# Silicone foam dispensing machine

## Who and why
Firms that pour silicone foam pads and seals now mix by hand and waste material. They need a machine that meters, mixes and pours two-part liquid silicone foam into open moulds.

## Liquids
- Parts A and B in equal weights, within 2 %; density about 1.1 g/cm³.
- 120 g/s for short pours, 50 g/s steadily; 60 minutes at 50 g/s between fills.
- Usual grades: 10,000 mPa·s. The thickest, 400,000 mPa·s, should also pour at 50 g/s.
- Lines: 20 bar at work, 24 bar at worst.
- The mix sets in about two minutes, sooner if warm. Sulphur, tin and amines spoil the cure.
- Set foam must come out of the mixing parts with hand tools.

## Pouring
- Moulds stand on a table along one long side of the machine. The table's other three sides stay open for trolleys.
- Under program: 1,100 mm along the table at 450 mm/s; 150 mm in height at 200 mm/s.
- Outward band: 800 to 1,300 mm from the machine's side, changed only between jobs.
- Outlet down to 1,050 mm above the floor.
- Allow 5 kg at the outlet for foam and hose pull.
- The outlet must not drop when power fails.

## Site
- Floor space 1.7 x 2.6 m, without the pouring reach; height under 2.8 m.
- Empty mass up to 1,350 kg; rolled to a new bay a few times a year.
- Filling edge no higher than 1,450 mm.
- Supply: 380 V, three-phase, five-wire, 16 kW.
- Chilled water at 3 bar, by 10 mm hoses at the back.

## Business
- 40 machines a year; factory cost aim €35,000.
- Built by a machine builder with welding and machining shops. Tooling budget €10,000 in all; two fitters finish one machine a week.

---

## What the pour asks for

Each part flows at 25 g/s steadily and 60 g/s at peak, or 23 and 55 cm³/s. An hour at the steady rate needs 82 L of each part.

The heaviest case for the structure is the head at its outermost place. I estimate slides, motor and mixer at 84 kg. With the 5 kg allowance that is 89 kg, centred about 1.18 m outside the cabinet wall.

## Reaching the table without a far leg

| Question | Chosen | Alternative | Why it loses |
|---|---|---|---|
| Carrying the outlet | Cantilever beam on rails above the cabinet | Portal with a leg beyond the table | The leg and its track close a side that trolleys need |
| Outward axis | Slide set by hand, with a clamp | Third servo axis | Distance changes only between jobs; a motor, gearbox and drive would be spent against the cost aim |
| Place of mixing | At the outlet | In the cabinet | About 5 m of 18 mm hose holds 1.3 L of mix, which sets there when pouring stops |
| Metering | One screw pump per part | Piston metering | A piston must refill, so steady pouring needs two sets |

The cabinet is 1,500 mm wide and is the counterweight. About its outer castors, an estimated 1,000 kg x 0.62 m resists roughly 120 kg·m from arm and head, a ratio of about five.

## Frame and beam

The frame is 60 x 60 x 4 mm tube. Two size 30 rails lie 240 mm apart on a 300 x 15 mm bed. The head loads the outer rail with 89 x 9.81 x 1,450/240 = 5.3 kN; the beam adds under 1 kN. Even if one block takes it all, it is rated at 47.3 kN. The inner rail is pulled upwards, so its posts continue through the cabinet to the base.

Welding distorts the bed. The seats for rails and rack are therefore milled afterwards, in one set-up.

The beam is an 84 x 150 mm closed aluminium section, 16 mm thick at front and bottom, where rails and foot screw on. The moment at the foot is 89 x 9.81 x 1.18 = 1,030 N·m. With I = 14.3 x 10⁶ mm⁴ that gives about 6 N/mm², so stiffness governs. The beam's own bending lowers the hand-set carriage by about 0.3 mm.

## What each drive must give

- **Along the table:** 151 kg (estimate) at 3 m/s² needs 450 N. The motor gives 4.8 N·m x 10 / 0.025 m = 1,920 N before losses. Speed is 200 rpm x 157 mm = 523 mm/s.
- **Outward:** the carriage runs on two size 30 rails, 90 mm apart. An M10 lever clamps it under the beam.
- **Height:** 55 kg weighs 540 N. The motor gives 1.27 x 4 x 2π / 0.020 = 1,600 N before losses, at 250 mm/s. The brake, at 1.3 N·m, holds 1,630 N. The offset load puts 540 x 240/114 = 1.1 kN on each pair of size 20 blocks, each rated at 17.8 kN.
- **Pumps:** 96 cm³ a turn needs 34 rpm at peak; the drive reaches 66 rpm. Pressure takes 2.4 MPa x 96 cm³ / 2π = 37 N·m of the 250 N·m available. The rest covers friction in the rubber stator, still to be tested.
- **Mixer:** 9.2 N·m at up to 1,500 rpm after a 1:1 toothed belt. The torque that the foam needs is to be tested.

## Keeping the mix cool and the head cleanable

At full torque the mixer puts in 9.2 x 157 = 1.4 kW. At 50 g/s and 1.5 J/g·K that would warm the foam by 19 K and hasten setting. Water therefore runs through the hollow rotor and around the cup; how much of this heat it removes is still to be measured. Each part also passes a cooler with 19 tubes.

The cup holds about 0.5 L, some 10 s of steady flow. Spring check valves keep the parts separate up to the head. Four M8 screws release the cup. The rotor unscrews by two 27 mm flats while an 8 mm pin holds the spindle. Mixing turns the rotor in the direction that tightens it.

## Tanks above their pumps

Each tank holds 36 L in its funnel and 0.232 m² x 285 mm = 66 L above, up to the side ports: 102 L. The funnel walls stand 30 degrees from vertical and lead thick liquid to a 76 mm outlet with a G3 thread. Tank and pump share a plate on three load cells. A butterfly valve stays on the tank when the pump is drawn out.

## Materials and processes at forty a year

| Pieces | Material | Process | What it asks of the shape |
|---|---|---|---|
| Frame tubes | S235 | Sawn, drilled, welded | Square ends, vent holes |
| Deck, walls, console | S235 | Laser, bending | Flat blanks, simple folds |
| Doors | DC01; S235 edge bars | Laser, bending, welding | Corner reliefs |
| Rail bed | S235 flat | Sawn; milled after welding | Seats open from above |
| Beam, height-slide base and cover | 6063-T6 | Extruded, sawn, machined | Constant section |
| Carriages, brackets, belt box | 6061-T6 | Milled | Few clampings |
| Tank cones, lids | 304 | Spun | Round, even wall |
| Other welded tank parts, coolers, cup, rotor | 304 | Laser, sawing, turning, milling, welding | Standard tube and sheet |
| Spindle | 420 | Turned, hardened, ground | Separate seal land |
| Pinion | C45 | Turned, hobbed, hardened | Plain hub |

The tooling budget rules out casting moulds. It goes on extrusion dies and spinning mandrels. Rails, screw, rack, motors, gearboxes, pumps, the tank, relief and water valves, and the controls except a small relay board are bought.

## Hoses over, cables through

Two liquid and two water hoses arch over rod supports on beam and slide. The arm's motor cables climb a duct and run on through energy chains. A partition separates liquids from electrics. A stop signal sets the height brake and brakes the travel along the table at once; 0.3 s later it cuts drive power.

Nothing yet gives that signal when someone with a trolley steps into the arm's path. Before I can release the machine for use, safety laser scanners must watch the table's three open sides and trigger the stop; their distance has to be worked out from the longest stopping time, when the PLC fails to brake and the arm coasts after the power is cut, and each entry will interrupt a pour. The model still lacks these scanners.

## Building and servicing

1. Weld the frame, mill the seats, coat, fit castors.
2. Fit coolers, weighing plates and pumps, then lower the tanks through the deck.
3. Fit rails, carriage, beam and outward slide.
4. Mount the bench-built height module and head; tension the belt.
5. Fit electrics, hoses, cables and doors.

Pumps leave through the side doors.

## Check against the brief

| Target | Verdict |
|---|---|
| 1:1 within 2 % | To be tested by weighed shots |
| 120 g/s, usual grades | Pump speed met. Lines and cooler equal about 7.7 m of 18 mm bore: 128 µLQ/πd⁴ = 16 bar, plus the head; to be tested |
| 50 g/s for 60 min | Stock met: 75 min |
| 400,000 mPa·s at 50 g/s | Missed: 20 bar passes about 4 g/s unless the liquid thins when sheared |
| 20 and 24 bar | Relief valves open at 22 bar; to be tested |
| Cure not spoiled | Stainless steel, FKM and plated hose ends; FKM grades, hose linings and the shaft seals' grease to be tested |
| Hand-tool cleaning | Head comes apart with hand tools; drawing the cup off set foam is to be tested |
| Three open table sides | No leg or fence, but trolleys must wait for a pour to end, or the scanners stop it |
| 1,100 mm at 450 mm/s; 150 mm at 200 mm/s | Met: 1,250 mm at 523 mm/s; 200 mm at 250 mm/s |
| Band of 800 to 1,300 mm | Met: 739 to 1,414 mm |
| Outlet at 1,050 mm | Met on a level floor: 1,041 mm; levelling feet screwed out by more than 9 mm use up the margin |
| 5 kg at the outlet | Met; included in the loads above |
| No drop | Met: brake 1,630 N against 540 N |
| Floor space of 1.7 x 2.6 m | Met: about 1.60 x 2.34 m, with castors swung out and the cable chain at its rear end |
| Height under 2.8 m | About 2.53 m with the head out. Likely missed with it run in to 800 mm: 1.25 m of hose then spans 0.70 m between the supports and arches 0.42 m, to about 2.87 m. A lower hose guide, or one that takes up the slack, must be worked out before release; shorter hose alone would not reach 1,300 mm |
| 1,350 kg, rolling | Met: 1,200 kg on six 500 kg castors |
| Filling edge up to 1,450 mm | Met: 1,292 mm |
| 16 kW | Met: motors 7.4 kW, controls 0.24 kW |
| Water | Connections met: tails for 10 mm hose at the rear wall |
| €35,000; tooling | Not costed: parts, dies and mandrels must be priced before release; hand-set axis, standard tube and bought drives serve them |
| One machine a week | To be tested |

Weak spots still open:

- The thickest grade would need larger coolers and hoses of about 40 mm bore, too stiff for this arch; they would take 16 x 40 x 50/120 x (18/40)⁴ = 11 of the 20 bar and leave the rest for the head. A heavier hose carrier would have to replace the arch, and wider passages through the head be worked out: is this grade worth that cost and arm weight to you?
- There is no flushing circuit, so a pause beyond two minutes, or less if the mix is warm, means stripping the head.
- The coolers remove only some two thirds of the temperature difference to the water at steady flow, an estimate to be tested.
- If the head is run in while raised past its range, the mixer motor passes the outer rail stop with only 3 mm to spare.
- Hoses tug on the weighed plates, and harder or softer as the pressure changes, so the scales are zeroed after assembly and the stock is read with the pumps at rest.

design.py (build123d, millimetres) builds the pieces and their assembly, and ends with product, the parts list, where each made piece names the folder of its shop programs. Its other words: bodies: what moves as one, the first standing still; joins: how the copies of a body hold; joints: a tree, each at 0 in the pose drawn; stops: copies that meet at the end of a range; couples: gears, screws, belts and cables; springs: their two ends; cables: drawn only; order: each copy with the way it comes from, and how far; show: about six seconds of the product at work; yearly: how many are made in a year; spec: the ratings, loads, sizes and flows of such a product; drives: what moves each axis; tools: tool points with their payload; tolerances: datums, sizes and fits that matter, by piece. Part 1 of 5:

FILE: design.py
"""Two-part liquid silicone foam dispensing machine with a three-axis cantilever arm."""

from collections import namedtuple
from math import acos, cos, pi, radians, sin, tan

from build123d import *


# The machine's X axis runs along y, its Y axis along x.
UP, DOWN, RIGHT, LEFT, BACK, FRONT = (0, 0, 1), (0, 0, -1), (1, 0, 0), (-1, 0, 0), (0, 1, 0), (0, -1, 0)
BOTH = (-1, 1)

# Threads: ISO metric and ISO 228 pipe threads, by major diameter
G14, G12, G34, G3 = 13.16, 20.96, 26.44, 87.88
PITCH = {3: 0.5, 4: 0.7, 5: 0.8, 6: 1, 8: 1.25, 10: 1.5, 12: 1.75, 14: 1.5, 15: 1, 16: 2, 18: 1.5, 22: 1.5, 32: 1.5, G14: 1.337, G12: 1.814, G34: 1.814, G3: 2.309}
CORE = {3: 2.5, 4: 3.3, 5: 4.2, 6: 5, 8: 6.8, 10: 8.5, 12: 10.2, 14: 12.5, 16: 14, 18: 16.5, G14: 11.8, G12: 19, G34: 24.5}
CLEAR = {3: 3.4, 4: 4.5, 5: 5.5, 6: 6.6, 8: 9, 10: 11, 12: 13.5}
HEAD = {3: 5.5, 4: 7, 5: 8.5, 6: 10, 8: 13, 10: 16, 12: 18}
SINK = {3: 6.5, 4: 8.5, 5: 9.5, 6: 11, 8: 14.5, 10: 17.5}
HEX_KEY = {3: 2.5, 4: 3, 5: 4, 6: 5, 8: 6, 10: 8, 12: 10}
KEY = {19: (6, 2.5), 20: (6, 2.5), 22: (8, 3), 25: (8, 3), 35: (10, 3)}  # DIN 6885: width, height above the shaft
LEAD_IN = 0.5
PRESS, SLIP = -0.03, 0.02  # reamed holes that hold a dowel, and that slide onto it
DOWEL_POSITION = 0.035  # tolerance zone of dowel holes that lie far apart
SEAT, SEAT_R = 2, 6.5  # milled guide seats: depth, which is the datum edge's height, and corner radius

# Cabinet and raised frame
WIDTH, LENGTH = 1500, 1830
SIDE = WIDTH / 2
TUBE, TUBE_WALL, TUBE_R, SMALL_TUBE_R = 60, 4, 6, 5
VENT = 5.5  # lets the air out of each welded tube
BASE_Z, DECK_Z, TOP_Z = 120, 1150, 1910
DECK_T, WALL_T, SKIN_T = 3, 2, 1.5
FLOOR_Z = BASE_Z + TUBE + DECK_T
POST_X, INNER_X = SIDE - TUBE / 2, 480
POST_Y = (TUBE / 2, LENGTH / 2, LENGTH - TUBE / 2)
BAY = (LENGTH - 3 * TUBE) / 2
SPAN = WIDTH - 2 * TUBE
DECK_BEARER_Y = (800, 1030)
DECK_NOTCH = TUBE + 3  # takes up the welded frame's errors of length
PAD_T = 12
CASTOR_H, CASTOR_WHEEL, CASTOR_TRAIL = BASE_Z - PAD_T, 50, 56
RIVET_HOLE, RIVET_HEAD, RIVET_L = 11, 1.5, 14  # blind rivet nut M8
HOSE_HOLES, HOSE_HOLE_D = ((70, 915), (180, 915)), 84
CABLE_HOLE, CABLE_HOLE_D = (475, 91), 52
WALL_HOLES_X, WALL_HOLE_Z = (380, -20, -420), 235  # arm, pump and sensor cables
DUCT_X, DUCT_Z, DUCT_L, DUCT_W = 475, 1220, 510, 40
DUCT_SCREWS = (30, 480)
PENDANT_AT, PENDANT, PENDANT_SEAM = (455, 350), (115, 240, 32), 13

# Console
CONSOLE, CONSOLE_Z, CONSOLE_R = 420, 1200, 60
LEDGE, SLOPE = 115, 20
OPENING = 1330
HEADER, HEADER_Z = (60, 40), 1047
FAN_Y, FAN_Z, FAN_HOLES = -200, 985, 105  # 120 mm fan
POCKET_Y, POCKET_Z, POCKET = -184, 233, (152, 108, 45)
GLAND, GLAND_OFF, GLAND_L = 32, 24, (11, 30)  # M32 x 1.5: thread and dome
TOWER_X, TOWER_Y = 215, -45
HANDLE_X = 705
PANEL, PANEL_T, PANEL_DOWN = (1320, 240), 5, 150
PANEL_SCREWS = [(x, s * 110) for x in (-600, -200, 200, 600) for s in BOTH]
SCREEN_X, SCREEN_CUT = 36, (262, 176)
ROW = 52
METER_CUT, CONTROLLER_CUT = (92, 45), (45, 45)  # IEC 61554
WEIGHT_X, PRESSURE_X, TEMPERATURE_X = -525, -350, -195
BUTTON_X, BUTTON_HOLE = (260, 363, 466, 569), 22.3  # IEC 60947-5-1

# Doors
DOOR_DEEP, DOOR_GAP, DOOR_LIFT = 25, 3, 3
PIVOT_IN, PIVOT_DEEP = 25, 14
SIDE_DOOR = (BAY - 2 * DOOR_GAP, DECK_Z - BASE_Z - 2 * TUBE - 2 * DOOR_LIFT)
FRONT_DOOR = (OPENING / 2 - DOOR_GAP - 1.5, HEADER_Z - BASE_Z - TUBE - 2 * DOOR_LIFT)
DOOR_BAR, DOOR_BAR_T, GUSSET, PIVOT_HOLE = 20, 5, 80, 10.5
HINGE_PLAY = 0.5  # set by the shim at the upper pivot
DOOR_PIN_X, DOOR_LUG_X, SILL_LUG_X = FRONT_DOOR[0] - PIVOT_IN - 110, 110, 540
PLUNGER_LIFT, PLUNGER_HOLES, PLUNGER_T = 6, 30, 3.5
PULL_IN, PULL_CUT = 66, (36, 100)
LOCK_IN, LOCK_CUT, LOCK_CAM = 55, (28, 132), -48
CATCH_IN, CATCH_BACK, CATCH_HOLES = 45, 18, 44

# Electrical plate
PLATE_Y, PLATE_Z, PLATE = -27, 660, (1200, 740, 5)
PLATE_STUDS = [(s * 570, t * 340) for s in BOTH for t in BOTH]
DIN_Z = 900
DIN_RAILS = ((0, DIN_Z, 1160), (-420, 420, 300))  # x, z, length
DIN_H = 7.5
EARTH, CABINET_EARTH, ARM_EARTH = (550, 420), (520, 215), (540, 902)
DRIVE_Z, DRIVE = 600, (90, 200, 180)
DRIVE_X = {"X": 480, "Z": 360, "Mixer": 240, "A": 40, "B": -80}
BOARD_X, BOARD_Z, BOARD, BOARD_HOLES = -300, 620, (100, 70), (90, 60)
BOARD_SUPPLY_X, BOARD_INPUT_X, BOARD_LOOP_X, BOARD_OUTPUT_X = -30, 10, 32, (26, 0, -26)  # terminals; the outputs are Z brake, water valve A and B
Device = namedtuple("Device", "x z w h d")
BREAKER, SAFETY_RELAY, SUPPLY, PLC = Device(480, DIN_Z, 72, 86, 70), Device(208, DIN_Z, 45, 100, 110), Device(100, DIN_Z, 63, 126, 114), Device(-120, DIN_Z, 180, 96, 86)
CONTACTORS = (Device(405, DIN_Z, 55, 86, 90), Device(340, DIN_Z, 55, 86, 90))
DRIVE_BREAKER, CONTROL_BREAKER, FUSES = Device(265, DIN_Z, 54, 86, 70), Device(160, DIN_Z, 36, 86, 70), Device(20, DIN_Z, 68, 72, 60)
ANALOGUE, MAINS, TERMINALS = Device(-280, DIN_Z, 90, 96, 86), Device(548, DIN_Z, 52, 56, 60), Device(*DIN_RAILS[1][:2], 240, 56, 60)
SCREEN_BEZEL, METER_BEZEL, CONTROLLER_BEZEL = (284, 194), (96, 48), (48, 48)
SCREEN_DEEP, METER_DEEP = 40, 75

# Tanks and pumps
TANK_X, TANK_Y = -60, (460, 1370)
TANK_D, TANK_T, TANK_TOP = 550, 3, 1290
LID_D, LID_H, LID_T, LID_R = 598, 18, 2, 4
RIM_D, RIM_T, GASKET_T = 590, 8, 2
PORT_Z, PORT_ANGLES, PORT_HOLE = 1225, (180, 40), 19
HANDLE, HANDLE_Y = 170, 225
CONE_Z, CONE_H, CONE_FLAT, CONE_ANGLE = 546, 404, 52, 30  # 100 L with room to spare
OUTLET_L, OUTLET_BORE, OUTLET_IN = 50, 76, 24
TANK_VALVE_H, TANK_VALVE_STEM, INLET_FLANGE, INLET_SCREWS = 70, 26, (124, 124, 10), 100
TANK_VALVE_Z = CONE_Z - OUTLET_L + OUTLET_IN - TANK_VALVE_H
LEG, LEG_R, FOOT_T, FOOT_SCREW_R = 40, 225, 6, 180
SHIM_T, FOOT_HOLE, FOOT_WASHER_T = 3, 15, 2.5  # shims and wide holes take up the welded tank's errors
CELL_H, CELL_HOLES = 40, 70
CELLS = ((-225, -200), (-225, 200), (400, 0))  # from the tank's axis
SKID_T = 10
SKID_TOP = FLOOR_Z + CELL_H + SKID_T
PUMP_Z, PUMP_FLANGE, PUMP_END = 360, -290, 650
STATOR, ROTOR_D, ECCENTRIC, STATOR_PITCH = (110, 590), 40, 5, 120  # 4 x 5 x 40 x 120 = 96 cc a turn
PUMP_BEARINGS, PUMP_SEAL = (-236, -160), -107
PUMP_FEET = [(x, s * 75) for x in (-70, 560) for s in BOTH]
RELIEF_L = 90
COOLER_Y, COOLER_D, COOLER_L, COOLER_HEAD, SHEET_T = (790, 1040), 89, 1000, 50, 4
COOLER_TUBE, COOLER_TUBE_T, COOLER_PITCH, COOLER_PORT = 10, 1, 14.5, 40  # 19 tubes, 0.48 m2
COOLER_TUBES = [(COOLER_PITCH * (k + row / 2), COOLER_PITCH * row * sin(radians(60))) for row in range(-2, 3) for k in range(-2, 3) if abs(k + row) < 3]
SPOT_FACE, SPOT_DEEP = 22, 1.5  # sealing face of a G1/4 port to ISO 1179-1
COOLER_X = TANK_X + PUMP_END - COOLER_HEAD - SHEET_T - COOLER_L
COOLER_FOOT, COOLER_SEAT = (26, 55), FLOOR_Z + RIVET_HEAD
MANIFOLD_X, MANIFOLD_Z, MANIFOLD, MANIFOLD_PORTS = 290, (700, 850), (220, 40), (-70, 0, 70)  # each valve can be turned past the next
MANIFOLD_SCREWS = ((-97, 0), (35, 14))

# Servo motors and planetary reducers, by their standard flanges
Servo = namedtuple("Servo", "side flange body cap_d cap pilot circle screw shaft reach")
X_SERVO = Servo(130, 12, 121, 76, 33, 110, 145, 8, 22, 55)
PUMP_SERVO = X_SERVO._replace(body=160)
Z_SERVO = Servo(80, 8, 85, 70, 22, 70, 90, 5, 19, 35)
MIXER_SERVO = Servo(176, 18, 212, 90, 55, 114.3, 200, 12, 35, 55)
Reducer = namedtuple("Reducer", "d length adapter side pilot circle screw shaft reach motor")
BIG_REDUCER = Reducer(115, 170, 47, 130, 80, 100, 8, 25, 55, X_SERVO)
Z_REDUCER = Reducer(90, 132, 27, 86, 60, 70, 6, 20, 40, Z_SERVO)
X_RATIO, Z_RATIO, PUMP_RATIO = 10, 4, 30

# Profile rails
Guide = namedtuple("Guide", "w h pitch screw sink height block_w block_l steel holes depth gap")
RAIL_30 = Guide(28, 26, 80, 8, 12, 45, 60, 120, 93, (60, 40), 10, 6)
RAIL_20 = Guide(20, 17.5, 60, 5, 8.5, 30, 44, 77.5, 50.5, (36, 32), 7, 4.6)
BUFFER_W, BUFFER_H, X_BUFFER_L, Y_BUFFER_L = 50, 39, 40, 30
RAIL_STOP, RAIL_STOP_SCREWS = (24, 40, BUFFER_H - SEAT), 17  # flush with its buffer, so that the mixer's motor passes the outer Y stop
SWITCH, SWITCH_HOLES = (40, 26, 12), 22  # inductive limit switch

# X axis
X_RANGE = (-450, 800)
BED_X, BED_W, BED_T = (POST_X + INNER_X) / 2, 300, 15
BED_TOP = TOP_Z + BED_T
X_RAIL_Z, X_RAIL_L = BED_TOP - SEAT, 1780
MODULE, PINION_TEETH, BACKLASH = 2, 25, 0.15
PINION_R = MODULE * PINION_TEETH / 2
PINION_L, PINION_FACE, PINION_HUB, PINION_SET = 69, 24, 42, 50
RACK, RACK_TEETH, RACK_HOLE_X = 24, 279, 13
RACK_HOLES = [125 * (k - 6.5) for k in range(14)]
CARRIAGE_Y, CARRIAGE = 745, (312, 350, 20)
CARRIAGE_TOP = X_RAIL_Z + RAIL_30.height + CARRIAGE[2]
X_BLOCKS = [(s * (POST_X - BED_X), t * 112) for s in BOTH for t in BOTH]
X_MOTOR_Y = 648
RACK_Y = X_MOTOR_Y + 42.25 * pi * MODULE
MOUNT, MOUNT_HOLES = (190, 130, 15), (160, 90)
GUARD, GUARD_H, GUARD_OVER_RACK, GUARD_SCREWS = (102, 84), 40, 19, [(-33, s * 32) for s in BOTH]
SENSOR_Y, SENSOR_Z = (127, 234), 1879
FLAG_Y, FLAG_HOLES = 632, 20
CHAIN_W, CHAIN_H, CHAIN_PITCH, CHAIN_HOLES = 66, 28, 33, 30
STRIKER_T, STRIKER_SCREWS = 8, 36
X_OVERRUN = 12  # the rear striker reaches the limit switch's middle this far beyond the range
X_SWITCH, X_SWITCH_HOLE = (532, CARRIAGE_Y + CARRIAGE[1] / 2 + STRIKER_T + X_RANGE[1] + X_OVERRUN), (532, 1665)
X_CHAIN_X, TRAY_Z, X_CHAIN_Y, X_CHAIN_LINKS = 410, 1850, 260, 20
TRAY_Y = 250
X_CHAIN_END, X_BRACKET_HOLES = 900, ((472, 908), (490, 908))

# Y axis
BEAM_X, BEAM_Y, BEAM_Z = (440, 1780), 790, 2085
BEAM_D, BEAM_H = 84, 150
BEAM_WALLS = (16, 10, 16, 10)  # front, rear, bottom, top; thicker where they are tapped
BEAM_FACE, BEAM_UNDER, BEAM_TOP = BEAM_Y - BEAM_D / 2, BEAM_Z - BEAM_H / 2, BEAM_Z + BEAM_H / 2
FOOT_Y = (-68, 90)
FOOT_SCREWS = [(x, y) for x in (-75, 0, 75) for y in (-54, 74)]
BEAM_SCREWS = [(x, s * 18) for x in (-120, -40, 120) for s in BOTH]
BEAM_DOWELS = 270
Y_RAIL_X, Y_RAIL_L, Y_RAIL_GAP = 1265, 980, 90
Y_BLOCK_X = (1470, 1595)
Y_RANGE = tuple(Y_RAIL_X + s * ((Y_RAIL_L - RAIL_30.block_l) / 2 - Y_BUFFER_L) - x for s, x in zip(BOTH, Y_BLOCK_X))  # from buffer to buffer
Y_PLATE_X, Y_PLATE_T, Y_PLATE_TOP = 1410, 20, 2165
Y_PLATE_BACK = BEAM_FACE + SEAT - RAIL_30.height
EDGE_SCREW_Z = (1840, 1900, 1960, 2040, 2085, 2130)
EDGE_DOWEL_Z = (1870, 2108)
CLAMP_X, CLAMP_Z, CLAMP, CLAMP_Y = 1625, 1988, (60, 125, 30), 815
Y_CHAIN_X, Y_CHAIN_LINKS, Y_CHAIN_END = 560, 13, 1440
SUPPORT_X, SUPPORT_ROD, SUPPORT_FEET, SUPPORT_W, SUPPORT_KNEE, SUPPORT_BAR, SUPPORT_H = 490, 8, 70, 190, 185, 210, 340
SUPPORT_HOLES, Y_BRACKET_HOLES, Y_BRACKET_H = 30, 24, 38
CLAMP_SCREWS = [(x, 5) for x in (-20, 0, 20)]

# Z axis
Z_RANGE = (-130, 70)
HEAD_Y = 620
Z_BACK_X, Z_BASE_X, Z_BACK_Z = 1660, 1680, 1570
Z_W, Z_ENDS, Z_END_T = 170, (1410, 1965), 15
Z_BASE_Z, Z_BASE_L = Z_ENDS[0] + Z_END_T, Z_ENDS[1] - Z_ENDS[0] - 2 * Z_END_T
Z_FLOOR, Z_LEDGE, Z_WALL, Z_COVER = 12, 50, 68, 109  # from the module's back; floor and ledges as milled
Z_MOUNT_Y, Z_DOWEL_Z, Z_SPARE_Z = 68, 1665, (1470, 1535, 1795)
Z_MOUNT_SCREWS = [(s * y, z) for s in BOTH for y, z in ((Z_MOUNT_Y, 1600), (Z_MOUNT_Y, 1730), (55, 1900))]
Z_SPARE_HOLES = [(s * Z_MOUNT_Y, z) for s in BOTH for z in Z_SPARE_Z]
Z_END_SCREWS = [(x, s * y) for x, y in ((6, 60), (44, 70)) for s in BOTH]
Z_END_DOWELS = [(7, s * 38) for s in BOTH]
Z_COVER_W, Z_COVER_SCREWS = 144, 70
Z_RAIL_Z, Z_RAIL_L, Z_RAIL_GAP = 1670, 460, 108
SCREW_X, SCREW_LEAD, SCREW_TOP = 1737, 20, 1870
SCREW_OFF = SCREW_X - Z_BASE_X
NUT_CIRCLE, RETAINER_HOLES, RETAINER_T, TAIL_FLOAT = 47, 42, 5, 1.5
BEARING_BLOCK_X, BEARING_BLOCK_W, BEARING_BLOCK_Z, BEARING_BLOCK_SINK = 20, 60, (-42, 17.5), 6  # the bearing pair stands proud of the block, so that the retainer clamps it
BEARING_BLOCK_SCREWS, BEARING_BLOCK_DOWELS = ([(s * 22.5, z) for s in BOTH for z in rows] for rows in ((-32, 0), (-16,)))
NUT_Z, NUT_BLOCK, NUT_SCREWS = 1665, (62, 55), [(s * 24.5, z) for s in BOTH for z in (29, 45)]
TABLE_X, TABLE_Z, TABLE = Z_BASE_X + Z_LEDGE + RAIL_20.height, 1692, (20, 190, 198)
Z_BLOCKS = [(s * Z_RAIL_GAP / 2, t * 57) for s in BOTH for t in BOTH]
SADDLE_T = 45
SADDLE_SCREWS = [(s * 85, z) for s in BOTH for z in (-85, 48, 85)]
SADDLE_DOWELS = [(s * 85, -50) for s in BOTH]
TABLE_SIDE_HOLES = 45
Z_BUFFER_D, Z_BUFFER_L, Z_BUFFER_STUD = 20, 30, 10  # they meet 8 beyond each end of the range
UPPER_BUFFERS, LOWER_BUFFERS = [(-17, s * 19) for s in BOTH], [(TABLE_X + TABLE[0] / 2 - Z_BASE_X, s * 21) for s in BOTH]
Z_SWITCH_Z = (NUT_Z + Z_RANGE[0] - 3, NUT_Z + NUT_BLOCK[1] + Z_RANGE[1] + 3)

# Mixer bracket and head
ADAPTER_X, ADAPTER_T = TABLE_X + TABLE[0] + SADDLE_T, 16
BRACKET_X, BRACKET_Z, BRACKET_H, BRACKET_T = ADAPTER_X + ADAPTER_T, 1670, 100, 20
BRACKET_HOLES, BRACKET_DOWELS, CHEEK_DOWELS = (100, 60), 100, 50
CHEEK_T, CHEEK_SCREWS = 15, (-38, -12, 4, 38)
BOX_X, BOX_Z, BOX, BOX_WALL, BOX_FLOOR = BRACKET_X + BRACKET_T, 1650, (292, 160, 70), 12, 14
BOX_TOP = BOX_Z + BOX[2]
BOX_PLAY = 0.4  # the box slides in between the bracket's cheeks
END_SCREWS = (148, 50)
BOX_SIDE_HOLES = [(x, 48) for x in (-50, -34)]
MOTOR_X, MIXER_X = 1938, 2094
MOTOR_PLATE = (190, 190, 14)
BOX_SCREWS = [(x, s * 74) for x in (-43, 0, 43) for s in BOTH]
CHEEK_TOP_SCREWS = [(x, s * 87.5) for x in (-22, 22) for s in BOTH]
COVER_T, COVER_SCREWS = 3, (80, 148)
BELT_PITCH, PULLEY_TEETH, BELT_W, PULLEY_Z = 8, 26, 20, 1674  # HTD 8M-520
PULLEY_D = round(BELT_PITCH * PULLEY_TEETH / pi - 1.37, 2)
HOUSING_D, HOUSING_L, HOUSING_SCREWS, FLANGE_SCREWS = 76, 123, 62, 87
FLANGE_ANGLES = (25, 155, 205, 335)
COLLAR_T = 8
LOCK_HOLE, LOCK_HOLE_Z, LOCK_HOLE_DEEP = 8.5, 1592, 5  # an 8 mm pin holds the spindle while the rotor is screwed on or off
BLOCK, BLOCK_Z, BLOCK_H, BLOCK_SCREWS = 100, 1484, 46, 80
BLOCK_TOP = BLOCK_Z + BLOCK_H
BEARING_Z, SPACER_D = (BLOCK_TOP + 36, BLOCK_TOP + HOUSING_L - 12), 46.8
INLET_Z, VALVE_L, VALVE_SEAT, VALVE_BALL, HOSE_LEAN = 1505, 60, 22, 16, 35
VALVE_FLOOR, SPRING_FLOOR, VALVE_LIFT, VALVE_SEAL_T = 29, 32, 5, 2.5
ELBOW_OUT, ELBOW_L = 35, 100
SPINDLE_Z, SPINDLE_L, SPINDLE_KEY, SPINDLE_SEAT, SPINDLE_COLLAR = 1467, 251, 227, 25.01, 30  # bearing seats k5
NOSE_THREAD, SPINDLE_NOSE, NOSE_RELIEF = 18, 17, (15.6, 4)
PILOT, SHOULDER_Z, SEAL_LAND = 20, 43, 24  # the bearing passes over the seal land with 0.5 to spare
PILOT_GROOVE, PILOT_GROOVE_Z = 17.6, (31, 33)  # O-ring 17 x 1.5
ROTOR_Z, ROTOR_BORE, ROTOR_FLATS, ROTOR_FLATS_Z, PADDLES = 1250, 16, 27, (215, 231), 8
ROTOR_L, ROTOR_PILOT_L, ROTOR_THREAD_L = SPINDLE_Z + SHOULDER_Z - ROTOR_Z, 23, 46
CUP_Z, CUP_BORE, CUP_FLANGE_T, JACKET_D, SLEEVE_D = 1233, 60, 10, 80, 100
CUP_L = BLOCK_Z - CUP_FLANGE_T - CUP_Z
CUP_LAND, CUP_WALL_D, CUP_SPIGOT = JACKET_D - 4.4, 66, 3
CUP_WAIST = [(CUP_LAND, 14), (CUP_WALL_D, 24), (CUP_WALL_D, CUP_L - 20), (CUP_LAND, CUP_L - 10)]  # the water's way
CUP_PORTS = ((160, 212), (-60, 34))  # angle, height: water out and in; it rises through the jacket and drives the air out
NOZZLE_L = 62
UNION_LUG = 34
LANCE_D, LANCE_L, LANCE_THREAD, LANCE_PITCH = 6, 530, 12, 0.5


# ---------------------------------------------------------------- places and features


def at(x=0, y=0, z=0, way=UP, turn=0):
    """A place whose z axis points along way, turned about it."""
    return Location(Plane((x, y, z), x_dir=BACK if way[0] else RIGHT, z_dir=way)) * Rot(0, 0, turn)


def lying(x, y, z, along, vent=DOWN):
    """The place of a tube that runs along one way, with its vent toward another."""
    return Location(Plane((x, y, z), x_dir=Vector(vent).cross(Vector(along)), z_dir=along))


def on(place, points):
    return [place * Pos(*point) for point in points]


def four(place, across, along):
    return on(place, [(s * across / 2, t * along / 2) for s in BOTH for t in BOTH])


def two(place, across=0, along=0):
    return on(place, [(s * across / 2, s * along / 2) for s in BOTH])


def circle(place, d, angles=(45, 135, 225, 315)):
    return on(place, [(d / 2 * cos(radians(a)), d / 2 * sin(radians(a))) for a in angles])


def radial(r, angle, z):
    """A place on a round wall, looking outward."""
    return Rot(0, 0, angle) * at(r, 0, z, RIGHT)


def lower(places, depth):
    return [place * Pos(0, 0, -depth) for place in places]


def mid(size):
    return (-size / 2, size / 2)


def block(x, y, z, mode=Mode.ADD):
    with Locations((min(x), min(y), min(z))):
        Box(abs(x[1] - x[0]), abs(y[1] - y[0]), abs(z[1] - z[0]), align=Align.MIN, mode=mode)


def disc(d, z0, z1, places=(Pos(),), mode=Mode.ADD):
    with Locations(*lower(places, -(z0 + z1) / 2)):
        Cylinder(d / 2, abs(z1 - z0), mode=mode)


def slab(size, r, z0, z1, place=Pos(), mode=Mode.ADD):
    """A rectangle with round corners, extruded."""
    with BuildSketch(Plane(place).offset(z0)) as sketch:
        RectangleRounded(size[0], size[1], r)
    extrude(sketch.sketch, z1 - z0, mode=mode)


def slot(length, width, z0, z1, place=Pos(), mode=Mode.ADD):
    with BuildSketch(Plane(place).offset(z0)) as sketch:
        SlotOverall(length, width)
    extrude(sketch.sketch, z1 - z0, mode=mode)


def hexagon(flats, z0, z1, place=Pos(), mode=Mode.ADD):
    with BuildSketch(Plane(place).offset(z0)) as sketch:
        RegularPolygon(flats / 2, 6, major_radius=False)
    extrude(sketch.sketch, z1 - z0, mode=mode)


def outline(plane, corners):
    """A sketch through corners (u, v) or (u, v, radius)."""
    with BuildSketch(plane) as sketch:
        Polygon(*[corner[:2] for corner in corners], align=None)
        for u, v, r in (corner for corner in corners if len(corner) == 3):
            fillet(sketch.vertices().sort_by_distance((u, v, 0))[0], r)
    return sketch.sketch


def prism(plane, corners, depth, mode=Mode.ADD):
    extrude(outline(plane, corners), depth, dir=plane.z_dir, mode=mode)


def mirrored(half):
    """Completes an outline that is symmetric about its v axis."""
    return half + [(-corner[0], *corner[1:]) for corner in reversed(half)]


def turned(profile, place=Pos(), mode=Mode.ADD):
    """Revolves corners (diameter, z) about the place's z axis."""
    plane = Plane(place)
    section = outline(Plane(plane.origin, x_dir=plane.x_dir, z_dir=-plane.y_dir), [(corner[0] / 2, *corner[1:]) for corner in profile])
    revolve(section, Axis(plane.origin, plane.z_dir), mode=mode)


def ring(outside, inside, z0, z1, mode=Mode.ADD):
    turned([(inside, z0), (outside, z0), (outside, z1), (inside, z1)], mode=mode)


def drilled(places, d, depth):
    disc(d, -depth, 0, places, Mode.SUBTRACT)


def tapped(places, d, depth):
    """A thread right through a wall."""
    drilled(places, d, depth)


def tapped_blind(places, d, depth):
    """A blind thread; its core hole goes three pitches deeper."""
    core, deep = CORE[d], depth + 3 * PITCH[d]
    for place in places:
        turned([(0, 0), (d, 0), (d, -depth), (core, -depth), (core, -deep), (0, -deep - 0.3 * core)], place, Mode.SUBTRACT)


def counterbored(places, d, depth):
    """A clearance hole in which a cap screw's head lies 1 under the face."""
    drilled(places, CLEAR[d], depth)
    drilled(places, SINK[d], d + 1)


def seat(place, d, depth):
    """A bore for a pilot or bearing, with its lead-in."""
    turned([(0, 0), (d + 2 * LEAD_IN, 0), (d, -LEAD_IN), (d, -depth), (0, -depth)], place, Mode.SUBTRACT)


def reamed(places, d, depth, blind=False):
    """Dowel holes with their lead-ins; a blind one ends in the drill's point."""
    for place in places:
        turned([(0, 0), (d + 2 * LEAD_IN, 0), (d, -LEAD_IN), (d, -depth), (0, -depth - 0.3 * d * blind)], place, Mode.SUBTRACT)


def guide_seat(place, length, width):
    """A milled seat along x; what lies in it is pushed against the datum edge at -y."""
    slab((length + 2 * SEAT_R, width + 1), SEAT_R, -SEAT, 0, place * Pos(0, 0.5), Mode.SUBTRACT)


def keyed_shaft(d, reach):
    """A shaft end that points down from z = 0, with the key that it is sold with."""
    turned([(0, 0), (d - 0.02, 0), (d - 0.02, 1 - reach), (d - 2, -reach), (0, -reach)])
    block((0, d / 2 + KEY[d][1]), mid(KEY[d][0]), (3 - reach, -10))


def keyed_bore(d, z0, z1):
    disc(d, z0, z1, mode=Mode.SUBTRACT)
    block((0, d / 2 + KEY[d][1] + 0.3), mid(KEY[d][0]), (z0, z1), Mode.SUBTRACT)


def bent(plane, path, t, width):
    """Sheet that lies to the left of path; a corner (u, v, r) has its own inside radius, the others one thickness."""
    points = [Vector(*corner[:2]) for corner in path]
    ways = [(b - a).normalized() for a, b in zip(points, points[1:])]
    near, far = [], []
    for k, point in enumerate(points):
        a, b = ways[max(k - 1, 0)], ways[min(k, len(ways) - 1)]
        other = point + Vector(-a.Y - b.Y, a.X + b.X) * (t / (1 + a.dot(b)))
        r = path[k][2] if len(path[k]) == 3 else t
        radii = ((r + t,), (r,)) if a.cross(b).Z > 0 else ((r,), (r + t,))
        if k in (0, len(points) - 1):
            radii = ((), ())
        near.append((point.X, point.Y, *radii[0]))
        far.append((other.X, other.Y, *radii[1]))
    prism(plane, near + far[::-1], width)


def pan(w, h, deep, t, place=Pos()):
    """A sheet with four flanges folded up, and reliefs in the corners."""
    for turn, across, along in ((0, w, h), (90, h, w)):
        width = along - 5 * t
        plane = Plane(place * Rot(0, 0, turn) * at(0, width / 2, 0, FRONT))
        bent(plane, [(-across / 2, deep), (-across / 2, 0), (across / 2, 0), (across / 2, deep)], t, width)


def square_tube(length, size=(TUBE, TUBE), wall=TUBE_WALL, r=TUBE_R):
    """Along z, with its vent on the +y face."""
    slab(size, r, 0, length)
    slab([side - 2 * wall for side in size], r - wall, 0, length, mode=Mode.SUBTRACT)
    drilled([at(0, size[1] / 2, 90, BACK)], VENT, wall)


def rail_holes(guide, length):
    count = int(length // guide.pitch) + 1
    return [guide.pitch * (k - (count - 1) / 2) for k in range(count)]


def rail_ends(rail, length):
    """Places at both ends of a rail, with x pointing away from it."""
    return [rail * Rot(0, 0, turn) * Pos(length / 2, 0) for turn in (180, 0)]


def rail_seat(place, length, wall):
    """The seat of a size 30 rail, with the threads for the rail and its two stops."""
    guide_seat(place, length, RAIL_30.w)
    tapped([place * at(x) for x in rail_holes(RAIL_30, length)] + [end * hole for end in rail_ends(place, length) for hole in RAIL_STOP_HOLES], 8, wall)


def barbs(size, t):
    """Two catches that snap behind a panel t thick."""
    for s in BOTH:
        prism(Plane.YZ.offset(-6), [(s * (size[1] / 2 - 1), -t), (s * (size[1] / 2 + 0.5), -t), (s * (size[1] / 2 - 1), -t - 8)], 12)


SLOPE_PLACE = Pos(0, -LEDGE, CONSOLE_Z) * Rot(SLOPE, 0, 0)
PANEL_PLACE = SLOPE_PLACE * Pos(0, -PANEL_DOWN, PANEL_T)
CONE_OUTSIDE = CONE_FLAT + TANK_T / cos(radians(CONE_ANGLE))
LEG_L = CONE_Z + TANK_T + (LEG_R - CONE_OUTSIDE) / tan(radians(CONE_ANGLE)) - SKID_TOP - SHIM_T - FOOT_T
PIVOT_OFF, PIVOT_END = TUBE / 2 - PIVOT_DEEP, DOOR_GAP + PIVOT_IN
FRONT_PIVOT_X = OPENING / 2 - PIVOT_END
PUMP_INLET, PUMP_GAUGE = at(0, TANK_VALVE_Z - PUMP_Z, 0, BACK), at(0, 56, PUMP_END - 28, BACK)
RELIEF_PORT, RETURN_PORT = at(60, 0, PUMP_END - 24, RIGHT), at(67, 0, -15, RIGHT)
VALVE_STEM = at(z=TANK_VALVE_STEM, way=FRONT)
PROBE_PORT = radial(COOLER_D / 2 - SPOT_DEEP, 90, 16)
MANIFOLD_END, MANIFOLD_INLET = at(MANIFOLD[0] / 2, 0, MANIFOLD[1] / 2, RIGHT), at(MANIFOLD_PORTS[0] / 2, 0, 0, DOWN)
RAIL_STOP_HOLES = two(at(RAIL_STOP[0] / 2), 0, RAIL_STOP_SCREWS)
STRIKERS = [Rot(0, 0, turn) * at(s * (POST_X - BED_X), -CARRIAGE[1] / 2, -CARRIAGE[2] / 2, FRONT) for turn in (0, 180) for s in BOTH]
BEARING_BLOCK_HOLES = on(at(BEARING_BLOCK_X, way=RIGHT), BEARING_BLOCK_SCREWS)
KEY_SEAT = radial(12.5, 0, SPINDLE_KEY) * Rot(0, 0, 90)
BLOCK_PORTS = [radial(BLOCK / 2, angle, INLET_Z - BLOCK_Z) for angle in (-90, 90)]
SPINDLE_SEATS = [(z - SPINDLE_Z, z - SPINDLE_Z + 12) for z in BEARING_Z]
COUPLING_SCREW = at(12, 6, 7, BACK)
CATCH_OFF = TUBE / 2 - DOOR_DEEP - CATCH_BACK


# ---------------------------------------------------------------- welded frame


def make_outer_post():
    with BuildPart() as post:
        square_tube(TOP_Z - BASE_Z)
    return post.part


def make_cabinet_post():
    with BuildPart() as post:
        square_tube(DECK_Z - BASE_Z)
    return post.part


def make_inner_post():
    with BuildPart() as post:
        square_tube(TOP_Z - DECK_Z - DECK_T)
    return post.part


def make_duct_post():
    with BuildPart() as post:
        square_tube(TOP_Z - DECK_Z - DECK_T)
        tapped([at(DUCT_X - INNER_X, TUBE / 2, DUCT_Z + z - DECK_Z - DECK_T, BACK) for z in DUCT_SCREWS], 4, TUBE_WALL)
    return post.part


def make_end_prop():  # carries an inner post down to the base
    with BuildPart() as prop:
        square_tube(DECK_Z - BASE_Z - 2 * TUBE)
    return prop.part


def make_middle_prop():
    with BuildPart() as prop:
        square_tube(DECK_Z - BASE_Z - TUBE)
    return prop.part


def make_cross_rail():
    with BuildPart() as rail:
        square_tube(SPAN)
    return rail.part


def make_door_rail():
    """Drilled on two faces, so that one rail serves above and below each side door."""
    with BuildPart() as rail:
        square_tube(BAY)
        for s, way in zip(BOTH, (LEFT, RIGHT)):
            drilled([at(s * TUBE / 2, -PIVOT_OFF, PIVOT_END, way)], RIVET_HOLE, TUBE_WALL)
            tapped(two(at(s * TUBE / 2, -CATCH_OFF, BAY - DOOR_GAP - CATCH_IN, way), 0, CATCH_HOLES), 4, TUBE_WALL)
    return rail.part


def make_floor_bearer():
    with BuildPart() as bearer:
        square_tube(BAY)
        for _, y in CELLS:
            drilled(two(at(0, -TUBE / 2, TANK_Y[0] + y - TUBE, FRONT), 0, CELL_HOLES), RIVET_HOLE, TUBE_WALL)
    return bearer.part


def make_top_rail():
    with BuildPart() as rail:
        square_tube(BAY)
    return rail.part


def make_sensor_rail():
    with BuildPart() as rail:
        square_tube(BAY)
        tapped([at(TUBE / 2, TOP_Z - TUBE / 2 - SENSOR_Z, y - TUBE, RIGHT) for y in SENSOR_Y], 4, TUBE_WALL)
    return rail.part


def make_top_tie():
    with BuildPart() as tie:
        square_tube(POST_X - INNER_X - TUBE)
    return tie.part


def make_castor_pad():
    with BuildPart() as pad:
        slab((100, 60), 6, 0, PAD_T)
        tapped([at(-15, 0, PAD_T)], 12, PAD_T)
    return pad.part


def make_deck():
    edge = SIDE - 3
    with BuildPart() as deck:
        block((-edge, edge), (0, LENGTH - 3), (0, DECK_T))
        for y in POST_Y:
            block((SIDE - TUBE - 0.5, SIDE), (y - DECK_NOTCH / 2, y + DECK_NOTCH / 2), (0, DECK_T), Mode.SUBTRACT)
        top = at(z=DECK_T)
        drilled(on(top, [(TANK_X, y) for y in TANK_Y]), TANK_D + 12, DECK_T)  # the weighed tanks stand clear of the deck
        drilled(on(top, HOSE_HOLES), HOSE_HOLE_D, DECK_T)
        drilled(on(top, [CABLE_HOLE]), CABLE_HOLE_D, DECK_T)
    return deck.part


def make_floor():
    with BuildPart() as floor:
        block(mid(SPAN - 2), (TUBE + 1, LENGTH - TUBE - 1), (0, DECK_T))
        slab((TUBE + 12, TUBE + 12), 6, 0, DECK_T, at(INNER_X, POST_Y[1]), Mode.SUBTRACT)
        drilled([hole for y in TANK_Y for cell in on(at(TANK_X, y, DECK_T), CELLS) for hole in two(cell, 0, CELL_HOLES)], 18, DECK_T)
        for y in COOLER_Y:
            drilled(four(at(COOLER_X + COOLER_L / 2, y, DECK_T), COOLER_L + 2 * COOLER_FOOT[0], 2 * COOLER_FOOT[1]), RIVET_HOLE, DECK_T)
    return floor.part


def make_rear_wall():
    with BuildPart() as wall:
        block(mid(WIDTH - 24), (BASE_Z + 12, DECK_Z - 12), (-WALL_T, 0))
        for z in MANIFOLD_Z:
            drilled([at(MANIFOLD_X + MANIFOLD_INLET.position.X, z)], 34, WALL_T)
            drilled(on(at(MANIFOLD_X, z), MANIFOLD_SCREWS), CLEAR[5], WALL_T)
    return wall.part


def make_partition():
    """Keeps the liquids from the electrics."""
    with BuildPart() as wall:
        block(mid(WIDTH - 2 * SKIN_T), (BASE_Z, CONSOLE_Z - SKIN_T), (0, WALL_T))
        drilled([at(x, WALL_HOLE_Z, WALL_T) for x in WALL_HOLES_X], CABLE_HOLE_D, WALL_T)
        drilled(on(at(0, PLATE_Z, WALL_T), PLATE_STUDS), CLEAR[8], WALL_T)
        drilled([at(*CABINET_EARTH, WALL_T)], CLEAR[6], WALL_T)
    return wall.part


def make_rail_bed():
    """The seats of both rails and the rack are milled in one set-up after welding."""
    top = at(-BED_X, -LENGTH / 2, BED_T)
    with BuildPart() as bed:
        block(mid(BED_W), mid(LENGTH), (0, BED_T))
        for x in (INNER_X, POST_X):
            rail_seat(top * at(x, LENGTH / 2, turn=90), X_RAIL_L, BED_T)
        guide_seat(top * at(BED_X + PINION_R + RACK / 2 - MODULE, RACK_Y, turn=90), round(RACK_TEETH * pi * MODULE), RACK)
        tapped([top * at(BED_X + PINION_R + RACK_HOLE_X, RACK_Y + y) for y in RACK_HOLES], 6, BED_T)
        tapped_blind(two(top * at(*X_SWITCH), SWITCH_HOLES), 3, 9)
        drilled([top * at(*X_SWITCH_HOLE)], 11, BED_T)
    return bed.part


def make_chain_tray():
    with BuildPart() as tray:
        bent(Plane.XZ.offset(TRAY_Y - LENGTH), [(-80, -DECK_T), (0, -DECK_T), (0, 35)], DECK_T, LENGTH - TRAY_Y)
        drilled(two(at(X_CHAIN_X - INNER_X + TUBE / 2, X_CHAIN_Y + 12 - TRAY_Y), CHAIN_HOLES), CLEAR[5], DECK_T)
    return tray.part


# ---------------------------------------------------------------- console and doors


def console_side():
    """The right wall with its round corner and door jamb; x = 0 is its outer face."""
    jamb = OPENING / 2 - SIDE
    bent(Plane.XY.offset(BASE_Z), [(jamb, DOOR_DEEP - CONSOLE), (jamb, -CONSOLE), (0, -CONSOLE, CONSOLE_R - SKIN_T), (0, 0)], SKIN_T, CONSOLE_Z - SKIN_T - BASE_Z)
    with Locations(SLOPE_PLACE * Pos(0, 0, -SKIN_T)):
        Box(WIDTH, 2 * CONSOLE, CONSOLE, align=(Align.CENTER, Align.CENTER, Align.MIN), mode=Mode.SUBTRACT)
    fan = at(0, FAN_Y, FAN_Z, RIGHT)
    drilled([fan], 114, SKIN_T)
    drilled(four(fan, FAN_HOLES, FAN_HOLES), CLEAR[4], SKIN_T)
    slab(POCKET, 2, -SKIN_T, 0, at(0, POCKET_Y, POCKET_Z, RIGHT), Mode.SUBTRACT)


def make_right_console_side():
    with BuildPart() as side:
        console_side()
    return side.part


def make_left_console_side():
    with BuildPart() as side:
        console_side()
        mirror(about=Plane.YZ, mode=Mode.REPLACE)
    return side.part


def make_console_top():
    """Its origin lies on the fold between the ledge and the slope."""
    run = CONSOLE - LEDGE
    slope = Rot(SLOPE, 0, 0)
    with BuildPart() as top:
        bent(Plane.YZ.offset(-SIDE), [(LEDGE, 0), (0, 0), (-run, -run * tan(radians(SLOPE)))], SKIN_T, WIDTH)
        fillet(top.edges().filter_by(Axis((0, 0, 0), Plane(slope).z_dir)).sort_by(Axis.Y)[:2], CONSOLE_R)
        slab((PANEL[0] - 80, PANEL[1] - 40), 10, -SKIN_T, 0, slope * Pos(0, -PANEL_DOWN), Mode.SUBTRACT)
        drilled(on(slope * Pos(0, -PANEL_DOWN), PANEL_SCREWS), CLEAR[4], SKIN_T)
        drilled(four(slope * Pos(0, -PANEL_DOWN), 2 * HANDLE_X, HANDLE), CLEAR[8], SKIN_T)
        drilled([at(TOWER_X, TOWER_Y + LEDGE)], BUTTON_HOLE, SKIN_T)
    return top.part


def make_console_floor():
    x, y = SIDE - SKIN_T, SKIN_T - CONSOLE
    jamb = OPENING / 2 + 3 * SKIN_T
    with BuildPart() as floor:
        prism(Plane.XY, mirrored([(jamb, TUBE - CONSOLE), (jamb, y), (x, y, CONSOLE_R - SKIN_T + 0.5), (x, -WALL_T)]), WALL_T)
    return floor.part


def front_door_holes(face):
    """For the pivots and catches of both front doors; face lies in the middle of the sill's top or the header's underside."""
    drilled(two(face * Pos(PIVOT_OFF, 0), 0, 2 * FRONT_PIVOT_X), RIVET_HOLE, TUBE_WALL)
    for catch in two(face * Pos(CATCH_OFF, 0), 0, OPENING - 2 * (DOOR_GAP + FRONT_DOOR[0] - CATCH_IN)):
        tapped(two(catch, 0, CATCH_HOLES), 4, TUBE_WALL)


def make_sill():
    with BuildPart() as sill:
        square_tube(OPENING)
        front_door_holes(at(0, -TUBE / 2, OPENING / 2, FRONT))
        drilled([at(PIVOT_OFF, -TUBE / 2, PIVOT_END + DOOR_PIN_X, FRONT)], 7.5, TUBE_WALL)
        tapped(two(at(CATCH_OFF, -TUBE / 2, OPENING / 2, FRONT), 0, 2 * SILL_LUG_X), 4, TUBE_WALL)
    return sill.part


def make_header():
    with BuildPart() as header:
        square_tube(OPENING, HEADER, r=SMALL_TUBE_R)
        front_door_holes(at(0, HEADER[1] / 2, OPENING / 2, BACK))
    return header.part


def make_cable_pocket():
    with BuildPart() as pocket:
        pan(POCKET[0] + 2 * SKIN_T, POCKET[1] + 2 * SKIN_T, POCKET[2], SKIN_T)
        drilled([at(GLAND_OFF, 0, SKIN_T)], GLAND + 0.4, SKIN_T)
    return pocket.part


def door(size):
    """A pan that hangs on the y axis; its face looks along +z."""
    pan(*size, DOOR_DEEP, SKIN_T, at(size[0] / 2 - PIVOT_IN, 0, PIVOT_DEEP, DOWN))
    drilled([at(0, size[1] / 2, 0, BACK), at(0, -size[1] / 2, 0, FRONT)], PIVOT_HOLE, SKIN_T)


PULL_PLACE = at(SIDE_DOOR[0] - PIVOT_IN - PULL_IN, 0, PIVOT_DEEP)
LOCK_PLACE = at(FRONT_DOOR[0] - PIVOT_IN - LOCK_IN, 0, PIVOT_DEEP, turn=180)


def make_side_door():
    with BuildPart() as leaf:
        door(SIDE_DOOR)
        slab(PULL_CUT, 2, -SKIN_T, 0, PULL_PLACE, Mode.SUBTRACT)
    return leaf.part


def make_left_front_door():
    with BuildPart() as leaf:
        door(FRONT_DOOR)
        drilled([at(DOOR_PIN_X, -FRONT_DOOR[1] / 2, 0, FRONT)], 8, SKIN_T)
    return leaf.part


def make_right_front_door():
    with BuildPart() as leaf:
        door(FRONT_DOOR)
        slab(LOCK_CUT, 2, -SKIN_T, 0, LOCK_PLACE, Mode.SUBTRACT)
    return leaf.part


def door_bar(size):  # stiffens a door's upper or lower edge and bears on its pivot
    block((5 - PIVOT_IN, size[0] - PIVOT_IN - GUSSET - 5), mid(DOOR_BAR), (0, DOOR_BAR_T))
    drilled([at(z=DOOR_BAR_T)], PIVOT_HOLE, DOOR_BAR_T)


def make_side_door_bar():
    with BuildPart() as bar:
        door_bar(SIDE_DOOR)
    return bar.part


def make_front_door_bar():
    with BuildPart() as bar:
        door_bar(FRONT_DOOR)
        drilled([at(DOOR_PIN_X, 0, DOOR_BAR_T)], CLEAR[6], DOOR_BAR_T)
        tapped([at(DOOR_LUG_X, 0, DOOR_BAR_T)] + two(at(DOOR_PIN_X, 0, DOOR_BAR_T), PLUNGER_HOLES), 4, DOOR_BAR_T)
    return bar.part


def make_door_gusset():  # stiffens the free corner and meets the catch
    with BuildPart() as gusset:
        prism(Plane.XY, [(0, 0), (0, GUSSET), (-20, GUSSET, 2), (-GUSSET, 20, 2), (-GUSSET, 0)], SKIN_T)
    return gusset.part


def make_control_panel():
    with BuildPart() as panel:
        slab(PANEL, 4, -PANEL_T, 0)
        slab(SCREEN_CUT, 1, -PANEL_T, 0, at(SCREEN_X), Mode.SUBTRACT)
        for y in (ROW, -ROW):
            for x, cut in ((WEIGHT_X, METER_CUT), (PRESSURE_X, METER_CUT), (TEMPERATURE_X, CONTROLLER_CUT)):
                slab(cut, 1, -PANEL_T, 0, at(x, y), Mode.SUBTRACT)
            drilled([at(x, y) for x in BUTTON_X], BUTTON_HOLE, PANEL_T)
        tapped(on(at(), PANEL_SCREWS), 4, PANEL_T)
    return panel.part


def make_electrical_plate():
    face = at(0, -PLATE_Z)
    with BuildPart() as plate:
        slab(PLATE, 6, -PLATE[2], 0)
        drilled(on(at(), PLATE_STUDS), CLEAR[8], PLATE[2])
        for x, z, length in DIN_RAILS:
            tapped(two(face * Pos(x, z), length - 24), 5, PLATE[2])
        for x in DRIVE_X.values():
            tapped(two(face * Pos(x, DRIVE_Z), 0, DRIVE[1] + 20), 5, PLATE[2])
        tapped(four(face * Pos(BOARD_X, BOARD_Z), *BOARD_HOLES), 3, PLATE[2])
        drilled([face * Pos(*EARTH)], CLEAR[6], PLATE[2])
    return plate.part


# ---------------------------------------------------------------- tanks, coolers and water


def make_tank_shell():
    bottom = CONE_Z + CONE_H
    with BuildPart() as shell:
        ring(TANK_D, TANK_D - 2 * TANK_T, 0, TANK_TOP - bottom)
        drilled([radial(TANK_D / 2, angle, PORT_Z - bottom) for angle in PORT_ANGLES], PORT_HOLE, 2 * TANK_T)
    return shell.part


def cone_inside():
    """Corners (diameter, z, radius) of the funnel's inside."""
    bore = TANK_D - 2 * TANK_T
    return [(OUTLET_BORE, TANK_T), (2 * CONE_FLAT, TANK_T, 10), (bore, TANK_T + (bore / 2 - CONE_FLAT) / tan(radians(CONE_ANGLE)), 30), (bore, CONE_H)]


def make_tank_cone():
    lean = tan(radians(CONE_ANGLE))
    outside = [(TANK_D, CONE_H), (TANK_D, TANK_T + (TANK_D / 2 - CONE_OUTSIDE) / lean, 30 + TANK_T), (2 * (CONE_OUTSIDE - TANK_T * lean), 0, 10 + TANK_T), (OUTLET_BORE, 0)]
    with BuildPart() as cone:
        turned(cone_inside() + outside)
    return cone.part


def make_tank_outlet():  # G3 to ISO 228
    with BuildPart() as outlet:
        turned([(OUTLET_BORE, 0), (G3 - 4, 0), (G3, 2), (G3, OUTLET_L), (OUTLET_BORE, OUTLET_L)])
    return outlet.part


def make_tank_rim():
    with BuildPart() as rim:
        ring(RIM_D, TANK_D + 0.4, 0, RIM_T)
    return rim.part


def make_lid_gasket():  # keeps dust out of the vented tank
    with BuildPart() as gasket:
        ring(RIM_D - 8, TANK_D + 4, 0, GASKET_T)
    return gasket.part


def lid_inside():
    """Corners (diameter, z, radius) of the lid's inside."""
    return [(0, LID_T), (LID_D - 2 * LID_T, LID_T, LID_R), (LID_D - 2 * LID_T, LID_H)]


def make_lid():
    """Lies on its top; the edge centres it on the tank's rim."""
    with BuildPart() as lid:
        turned(lid_inside() + [(LID_D, LID_H), (LID_D, 0, LID_R + LID_T), (0, 0)])
        drilled(four(at(z=LID_T), HANDLE, 2 * HANDLE_Y), CLEAR[8], LID_T)
    return lid.part


def make_tank_ferrule():
    with BuildPart() as ferrule:
        turned([(CORE[G12], 0), (38, 0), (38, 20), (64, 24), (64, 32), (G12, 32), (G12, 16), (CORE[G12], 16)])
    return ferrule.part


def make_tank_socket():
    with BuildPart() as socket:
        turned([(CORE[G12], 0), (30, 0), (30, 49), (28, 50), (G12, 50), (G12, 34), (CORE[G12], 34)])
    return socket.part

def make_tank_leg():
    rise = LEG / 2 / tan(radians(CONE_ANGLE))
    with BuildPart() as leg:
        square_tube(LEG_L + rise, (LEG, LEG), TANK_T, SMALL_TUBE_R)
        prism(Plane.XZ.offset(-LEG), [(-LEG / 2, LEG_L - rise), (LEG / 2, LEG_L + rise), (-LEG / 2, LEG_L + rise)], 2 * LEG, Mode.SUBTRACT)
    return leg.part


def make_tank_foot():
    with BuildPart() as foot:
        slab((90, 56), 6, 0, FOOT_T, at(-17))
        drilled([at(FOOT_SCREW_R - LEG_R, 0, FOOT_T)], FOOT_HOLE, FOOT_T)
    return foot.part


def make_weighing_plate():  # carries tank and pump together
    with BuildPart() as plate:
        prism(Plane.XY, [(-260, -235, 20), (230, -235, 20), (330, -100, 20), (660, -100, 20), (660, 100, 20), (330, 100, 20), (230, 235, 20), (-260, 235, 20)], SKID_T)
        top = at(z=SKID_T)
        drilled(on(top, CELLS), CLEAR[12], SKID_T)
        tapped(on(top, PUMP_FEET) + circle(top, 2 * FOOT_SCREW_R), 10, SKID_T)
    return plate.part


def cooler_ports(r):
    return [radial(r, 90, z) for z in (COOLER_PORT, COOLER_L - COOLER_PORT)]


def make_cooler_shell():
    with BuildPart() as shell:
        ring(COOLER_D, COOLER_D - 6, 0, COOLER_L)
        drilled(cooler_ports(COOLER_D / 2), 12.1, 5)
    return shell.part


def make_cooler_tube():
    with BuildPart() as tube:
        ring(COOLER_TUBE, COOLER_TUBE - 2 * COOLER_TUBE_T, 0, COOLER_L + 2 * SHEET_T)
    return tube.part


def make_tube_sheet():  # closes the cooler's shell and is its foot
    drop = COOLER_SEAT - PUMP_Z
    with BuildPart() as sheet:
        bent(Plane.YZ.offset(-70), [(drop, 45), (drop, 0), (55, 0)], SHEET_T, 140)
        drilled(on(at(z=SHEET_T), COOLER_TUBES), COOLER_TUBE + 0.4, SHEET_T)
        drilled(two(at(0, drop + SHEET_T, COOLER_FOOT[0], BACK), 2 * COOLER_FOOT[1]), 9.5, SHEET_T)
    return sheet.part


def make_cooler_head():
    with BuildPart() as head:
        turned([(72, 0), (COOLER_D, 0), (COOLER_D, COOLER_HEAD - 8), (COOLER_D - 16, COOLER_HEAD), (G34, COOLER_HEAD), (G34, 32), (40, 32), (72, 24)])
        disc(SPOT_FACE, 0, 2 * SPOT_DEEP, [PROBE_PORT], Mode.SUBTRACT)
        tapped([PROBE_PORT], G14, 10)
    return head.part


def make_water_nipple():  # for 10 mm hose
    with BuildPart() as nipple:
        turned([(7, 0), (12, 0), (12, 12), (10, 12), (10, 17), (12, 17), (12, 18), (9.5, 25), (7, 25)])
    return nipple.part


def make_manifold():
    length, size = MANIFOLD
    with BuildPart() as bar:
        block(mid(length), mid(size), (0, size))
        drilled([MANIFOLD_END], CORE[G12], length / 2 - MANIFOLD_PORTS[0] + 10)
        tapped([MANIFOLD_END], G12, 16)
        tapped([at(x, 0, size) for x in MANIFOLD_PORTS], G14, size / 2)
        tapped([MANIFOLD_INLET], G14, size / 2)
        tapped_blind([at(x, y, 0, DOWN) for x, y in MANIFOLD_SCREWS], 5, 10)
    return bar.part


# ---------------------------------------------------------------- X carriage and beam


def make_rail_stop():
    """Stands against a rail's end, and backs its buffer."""
    long, w, high = RAIL_STOP
    with BuildPart() as stop:
        block((0, long), mid(w), (0, high))
        counterbored(lower(RAIL_STOP_HOLES, -high), 8, high)
    return stop.part


def make_striker():  # meets the buffer, and so spares the guide block's end cap
    w, top = RAIL_30.block_w / 2, CARRIAGE[2] / 2
    rail, slit = -top - RAIL_30.height, RAIL_30.w / 2 + 1.5
    with BuildPart() as striker:
        prism(Plane.XY, mirrored([(w, top, 2), (w, rail + RAIL_30.gap, 2), (slit, rail + RAIL_30.gap, 2), (slit, rail + RAIL_30.h + 1.5, 2)]), STRIKER_T)
        drilled(two(at(z=STRIKER_T), STRIKER_SCREWS), CLEAR[8], STRIKER_T)
    return striker.part


def make_x_carriage():
    w, long, t = CARRIAGE
    drive = at(0, X_MOTOR_Y - CARRIAGE_Y)
    with BuildPart() as plate:
        block(mid(w), mid(long), (-t, 0))
        counterbored([hole for x, y in X_BLOCKS for hole in four(at(x, y, turn=90), *RAIL_30.holes)], 8, t)
        drilled([drive], 62, t)
        tapped(four(drive, *MOUNT_HOLES), 8, t)
        tapped(on(drive, GUARD_SCREWS), 6, t)
        tapped(on(at(0, BEAM_Y - CARRIAGE_Y), FOOT_SCREWS), 10, t)
        reamed(two(at(0, BEAM_Y - CARRIAGE_Y), BEAM_DOWELS), 10 + SLIP, t)
        tapped_blind([hole for place in STRIKERS for hole in two(place, STRIKER_SCREWS)], 8, 19)
        tapped_blind(on(at(-BED_X, -CARRIAGE_Y), X_BRACKET_HOLES), 5, 11)
        tapped_blind(on(at(-BED_X, -CARRIAGE_Y), [ARM_EARTH]), 4, 8)
        tapped_blind(two(at(w / 2, FLAG_Y - CARRIAGE_Y, -t / 2, RIGHT), FLAG_HOLES), 4, 10)
    return plate.part


def make_x_drive_mount():
    """Its wide holes let the pinion be set into the rack."""
    t = MOUNT[2]
    with BuildPart() as plate:
        block(mid(MOUNT[0]), mid(MOUNT[1]), (0, t))
        seat(at(z=t), BIG_REDUCER.pilot, 4)
        drilled([at(z=t)], 58, t)
        counterbored(circle(at(way=DOWN), BIG_REDUCER.circle), 8, t)
        drilled(four(at(z=t), *MOUNT_HOLES), 9.5, t)
    return plate.part


def make_pinion():
    base, root, tip = PINION_R * cos(radians(20)), PINION_R - 1.25 * MODULE, PINION_R + MODULE

    def flank(r, side):
        pressure = acos(min(base / r, 1))
        angle = (pi * MODULE / 2 - BACKLASH) / (2 * PINION_R) + tan(radians(20)) - radians(20) - tan(pressure) + pressure
        return (r * cos(angle), side * r * sin(angle))

    with BuildPart() as pinion:
        with BuildSketch(mode=Mode.PRIVATE) as tooth:
            with BuildLine():
                for side in BOTH:
                    Spline([flank(base + (tip - base) * k / 5, side) for k in range(6)])
                Polyline(flank(base, -1), flank(root - 1, -1), flank(root - 1, 1), flank(base, 1))
                ThreePointArc(flank(tip, -1), (tip, 0), flank(tip, 1))
            make_face()
        with BuildSketch():
            Circle(root)
            with PolarLocations(0, PINION_TEETH):
                add(tooth.sketch)
        extrude(amount=PINION_FACE)
        disc(PINION_HUB, PINION_FACE, PINION_L)
        keyed_bore(BIG_REDUCER.shaft, 0, PINION_L)
        seat(at(z=PINION_L), BIG_REDUCER.shaft, 2)
        tapped([radial(PINION_HUB / 2, 90, PINION_SET)], 8, 10)
    return pinion.part


def make_pinion_guard():  # straddles the rack
    teeth = PINION_R - MODULE
    with BuildPart() as guard:
        slab(GUARD, 4, 0, GUARD_H, at(7))
        slab((60, 60), 20, 0, GUARD_H, mode=Mode.SUBTRACT)
        block((teeth - 3, teeth + RACK + 3), mid(GUARD[1]), (GUARD_OVER_RACK, GUARD_H), Mode.SUBTRACT)
        counterbored(on(at(z=GUARD_H), GUARD_SCREWS), 6, GUARD_H)
    return guard.part


def make_sensor_flag():
    with BuildPart() as flag:
        slab((36, 118), 2, 0, WALL_T, at(0, -27))
        drilled(two(at(z=WALL_T), FLAG_HOLES), CLEAR[4], WALL_T)
    return flag.part


def make_x_chain_bracket():
    with BuildPart() as bracket:
        slab((130, 36), 3, 0, DECK_T, at(27, 2))
        drilled(two(at(z=DECK_T), CHAIN_HOLES), CLEAR[5], DECK_T)
        drilled(on(at(-X_CHAIN_X, -X_CHAIN_END, DECK_T), X_BRACKET_HOLES), CLEAR[5], DECK_T)
    return bracket.part


def make_beam_foot():
    t = BEAM_UNDER - CARRIAGE_TOP
    with BuildPart() as foot:
        block(mid(BED_W), FOOT_Y, (0, t))
        counterbored(on(at(z=t), FOOT_SCREWS), 10, t)
        counterbored(on(at(way=DOWN), BEAM_SCREWS), 10, t)
        reamed(two(at(z=t), BEAM_DOWELS), 10 + PRESS, t)
    return foot.part
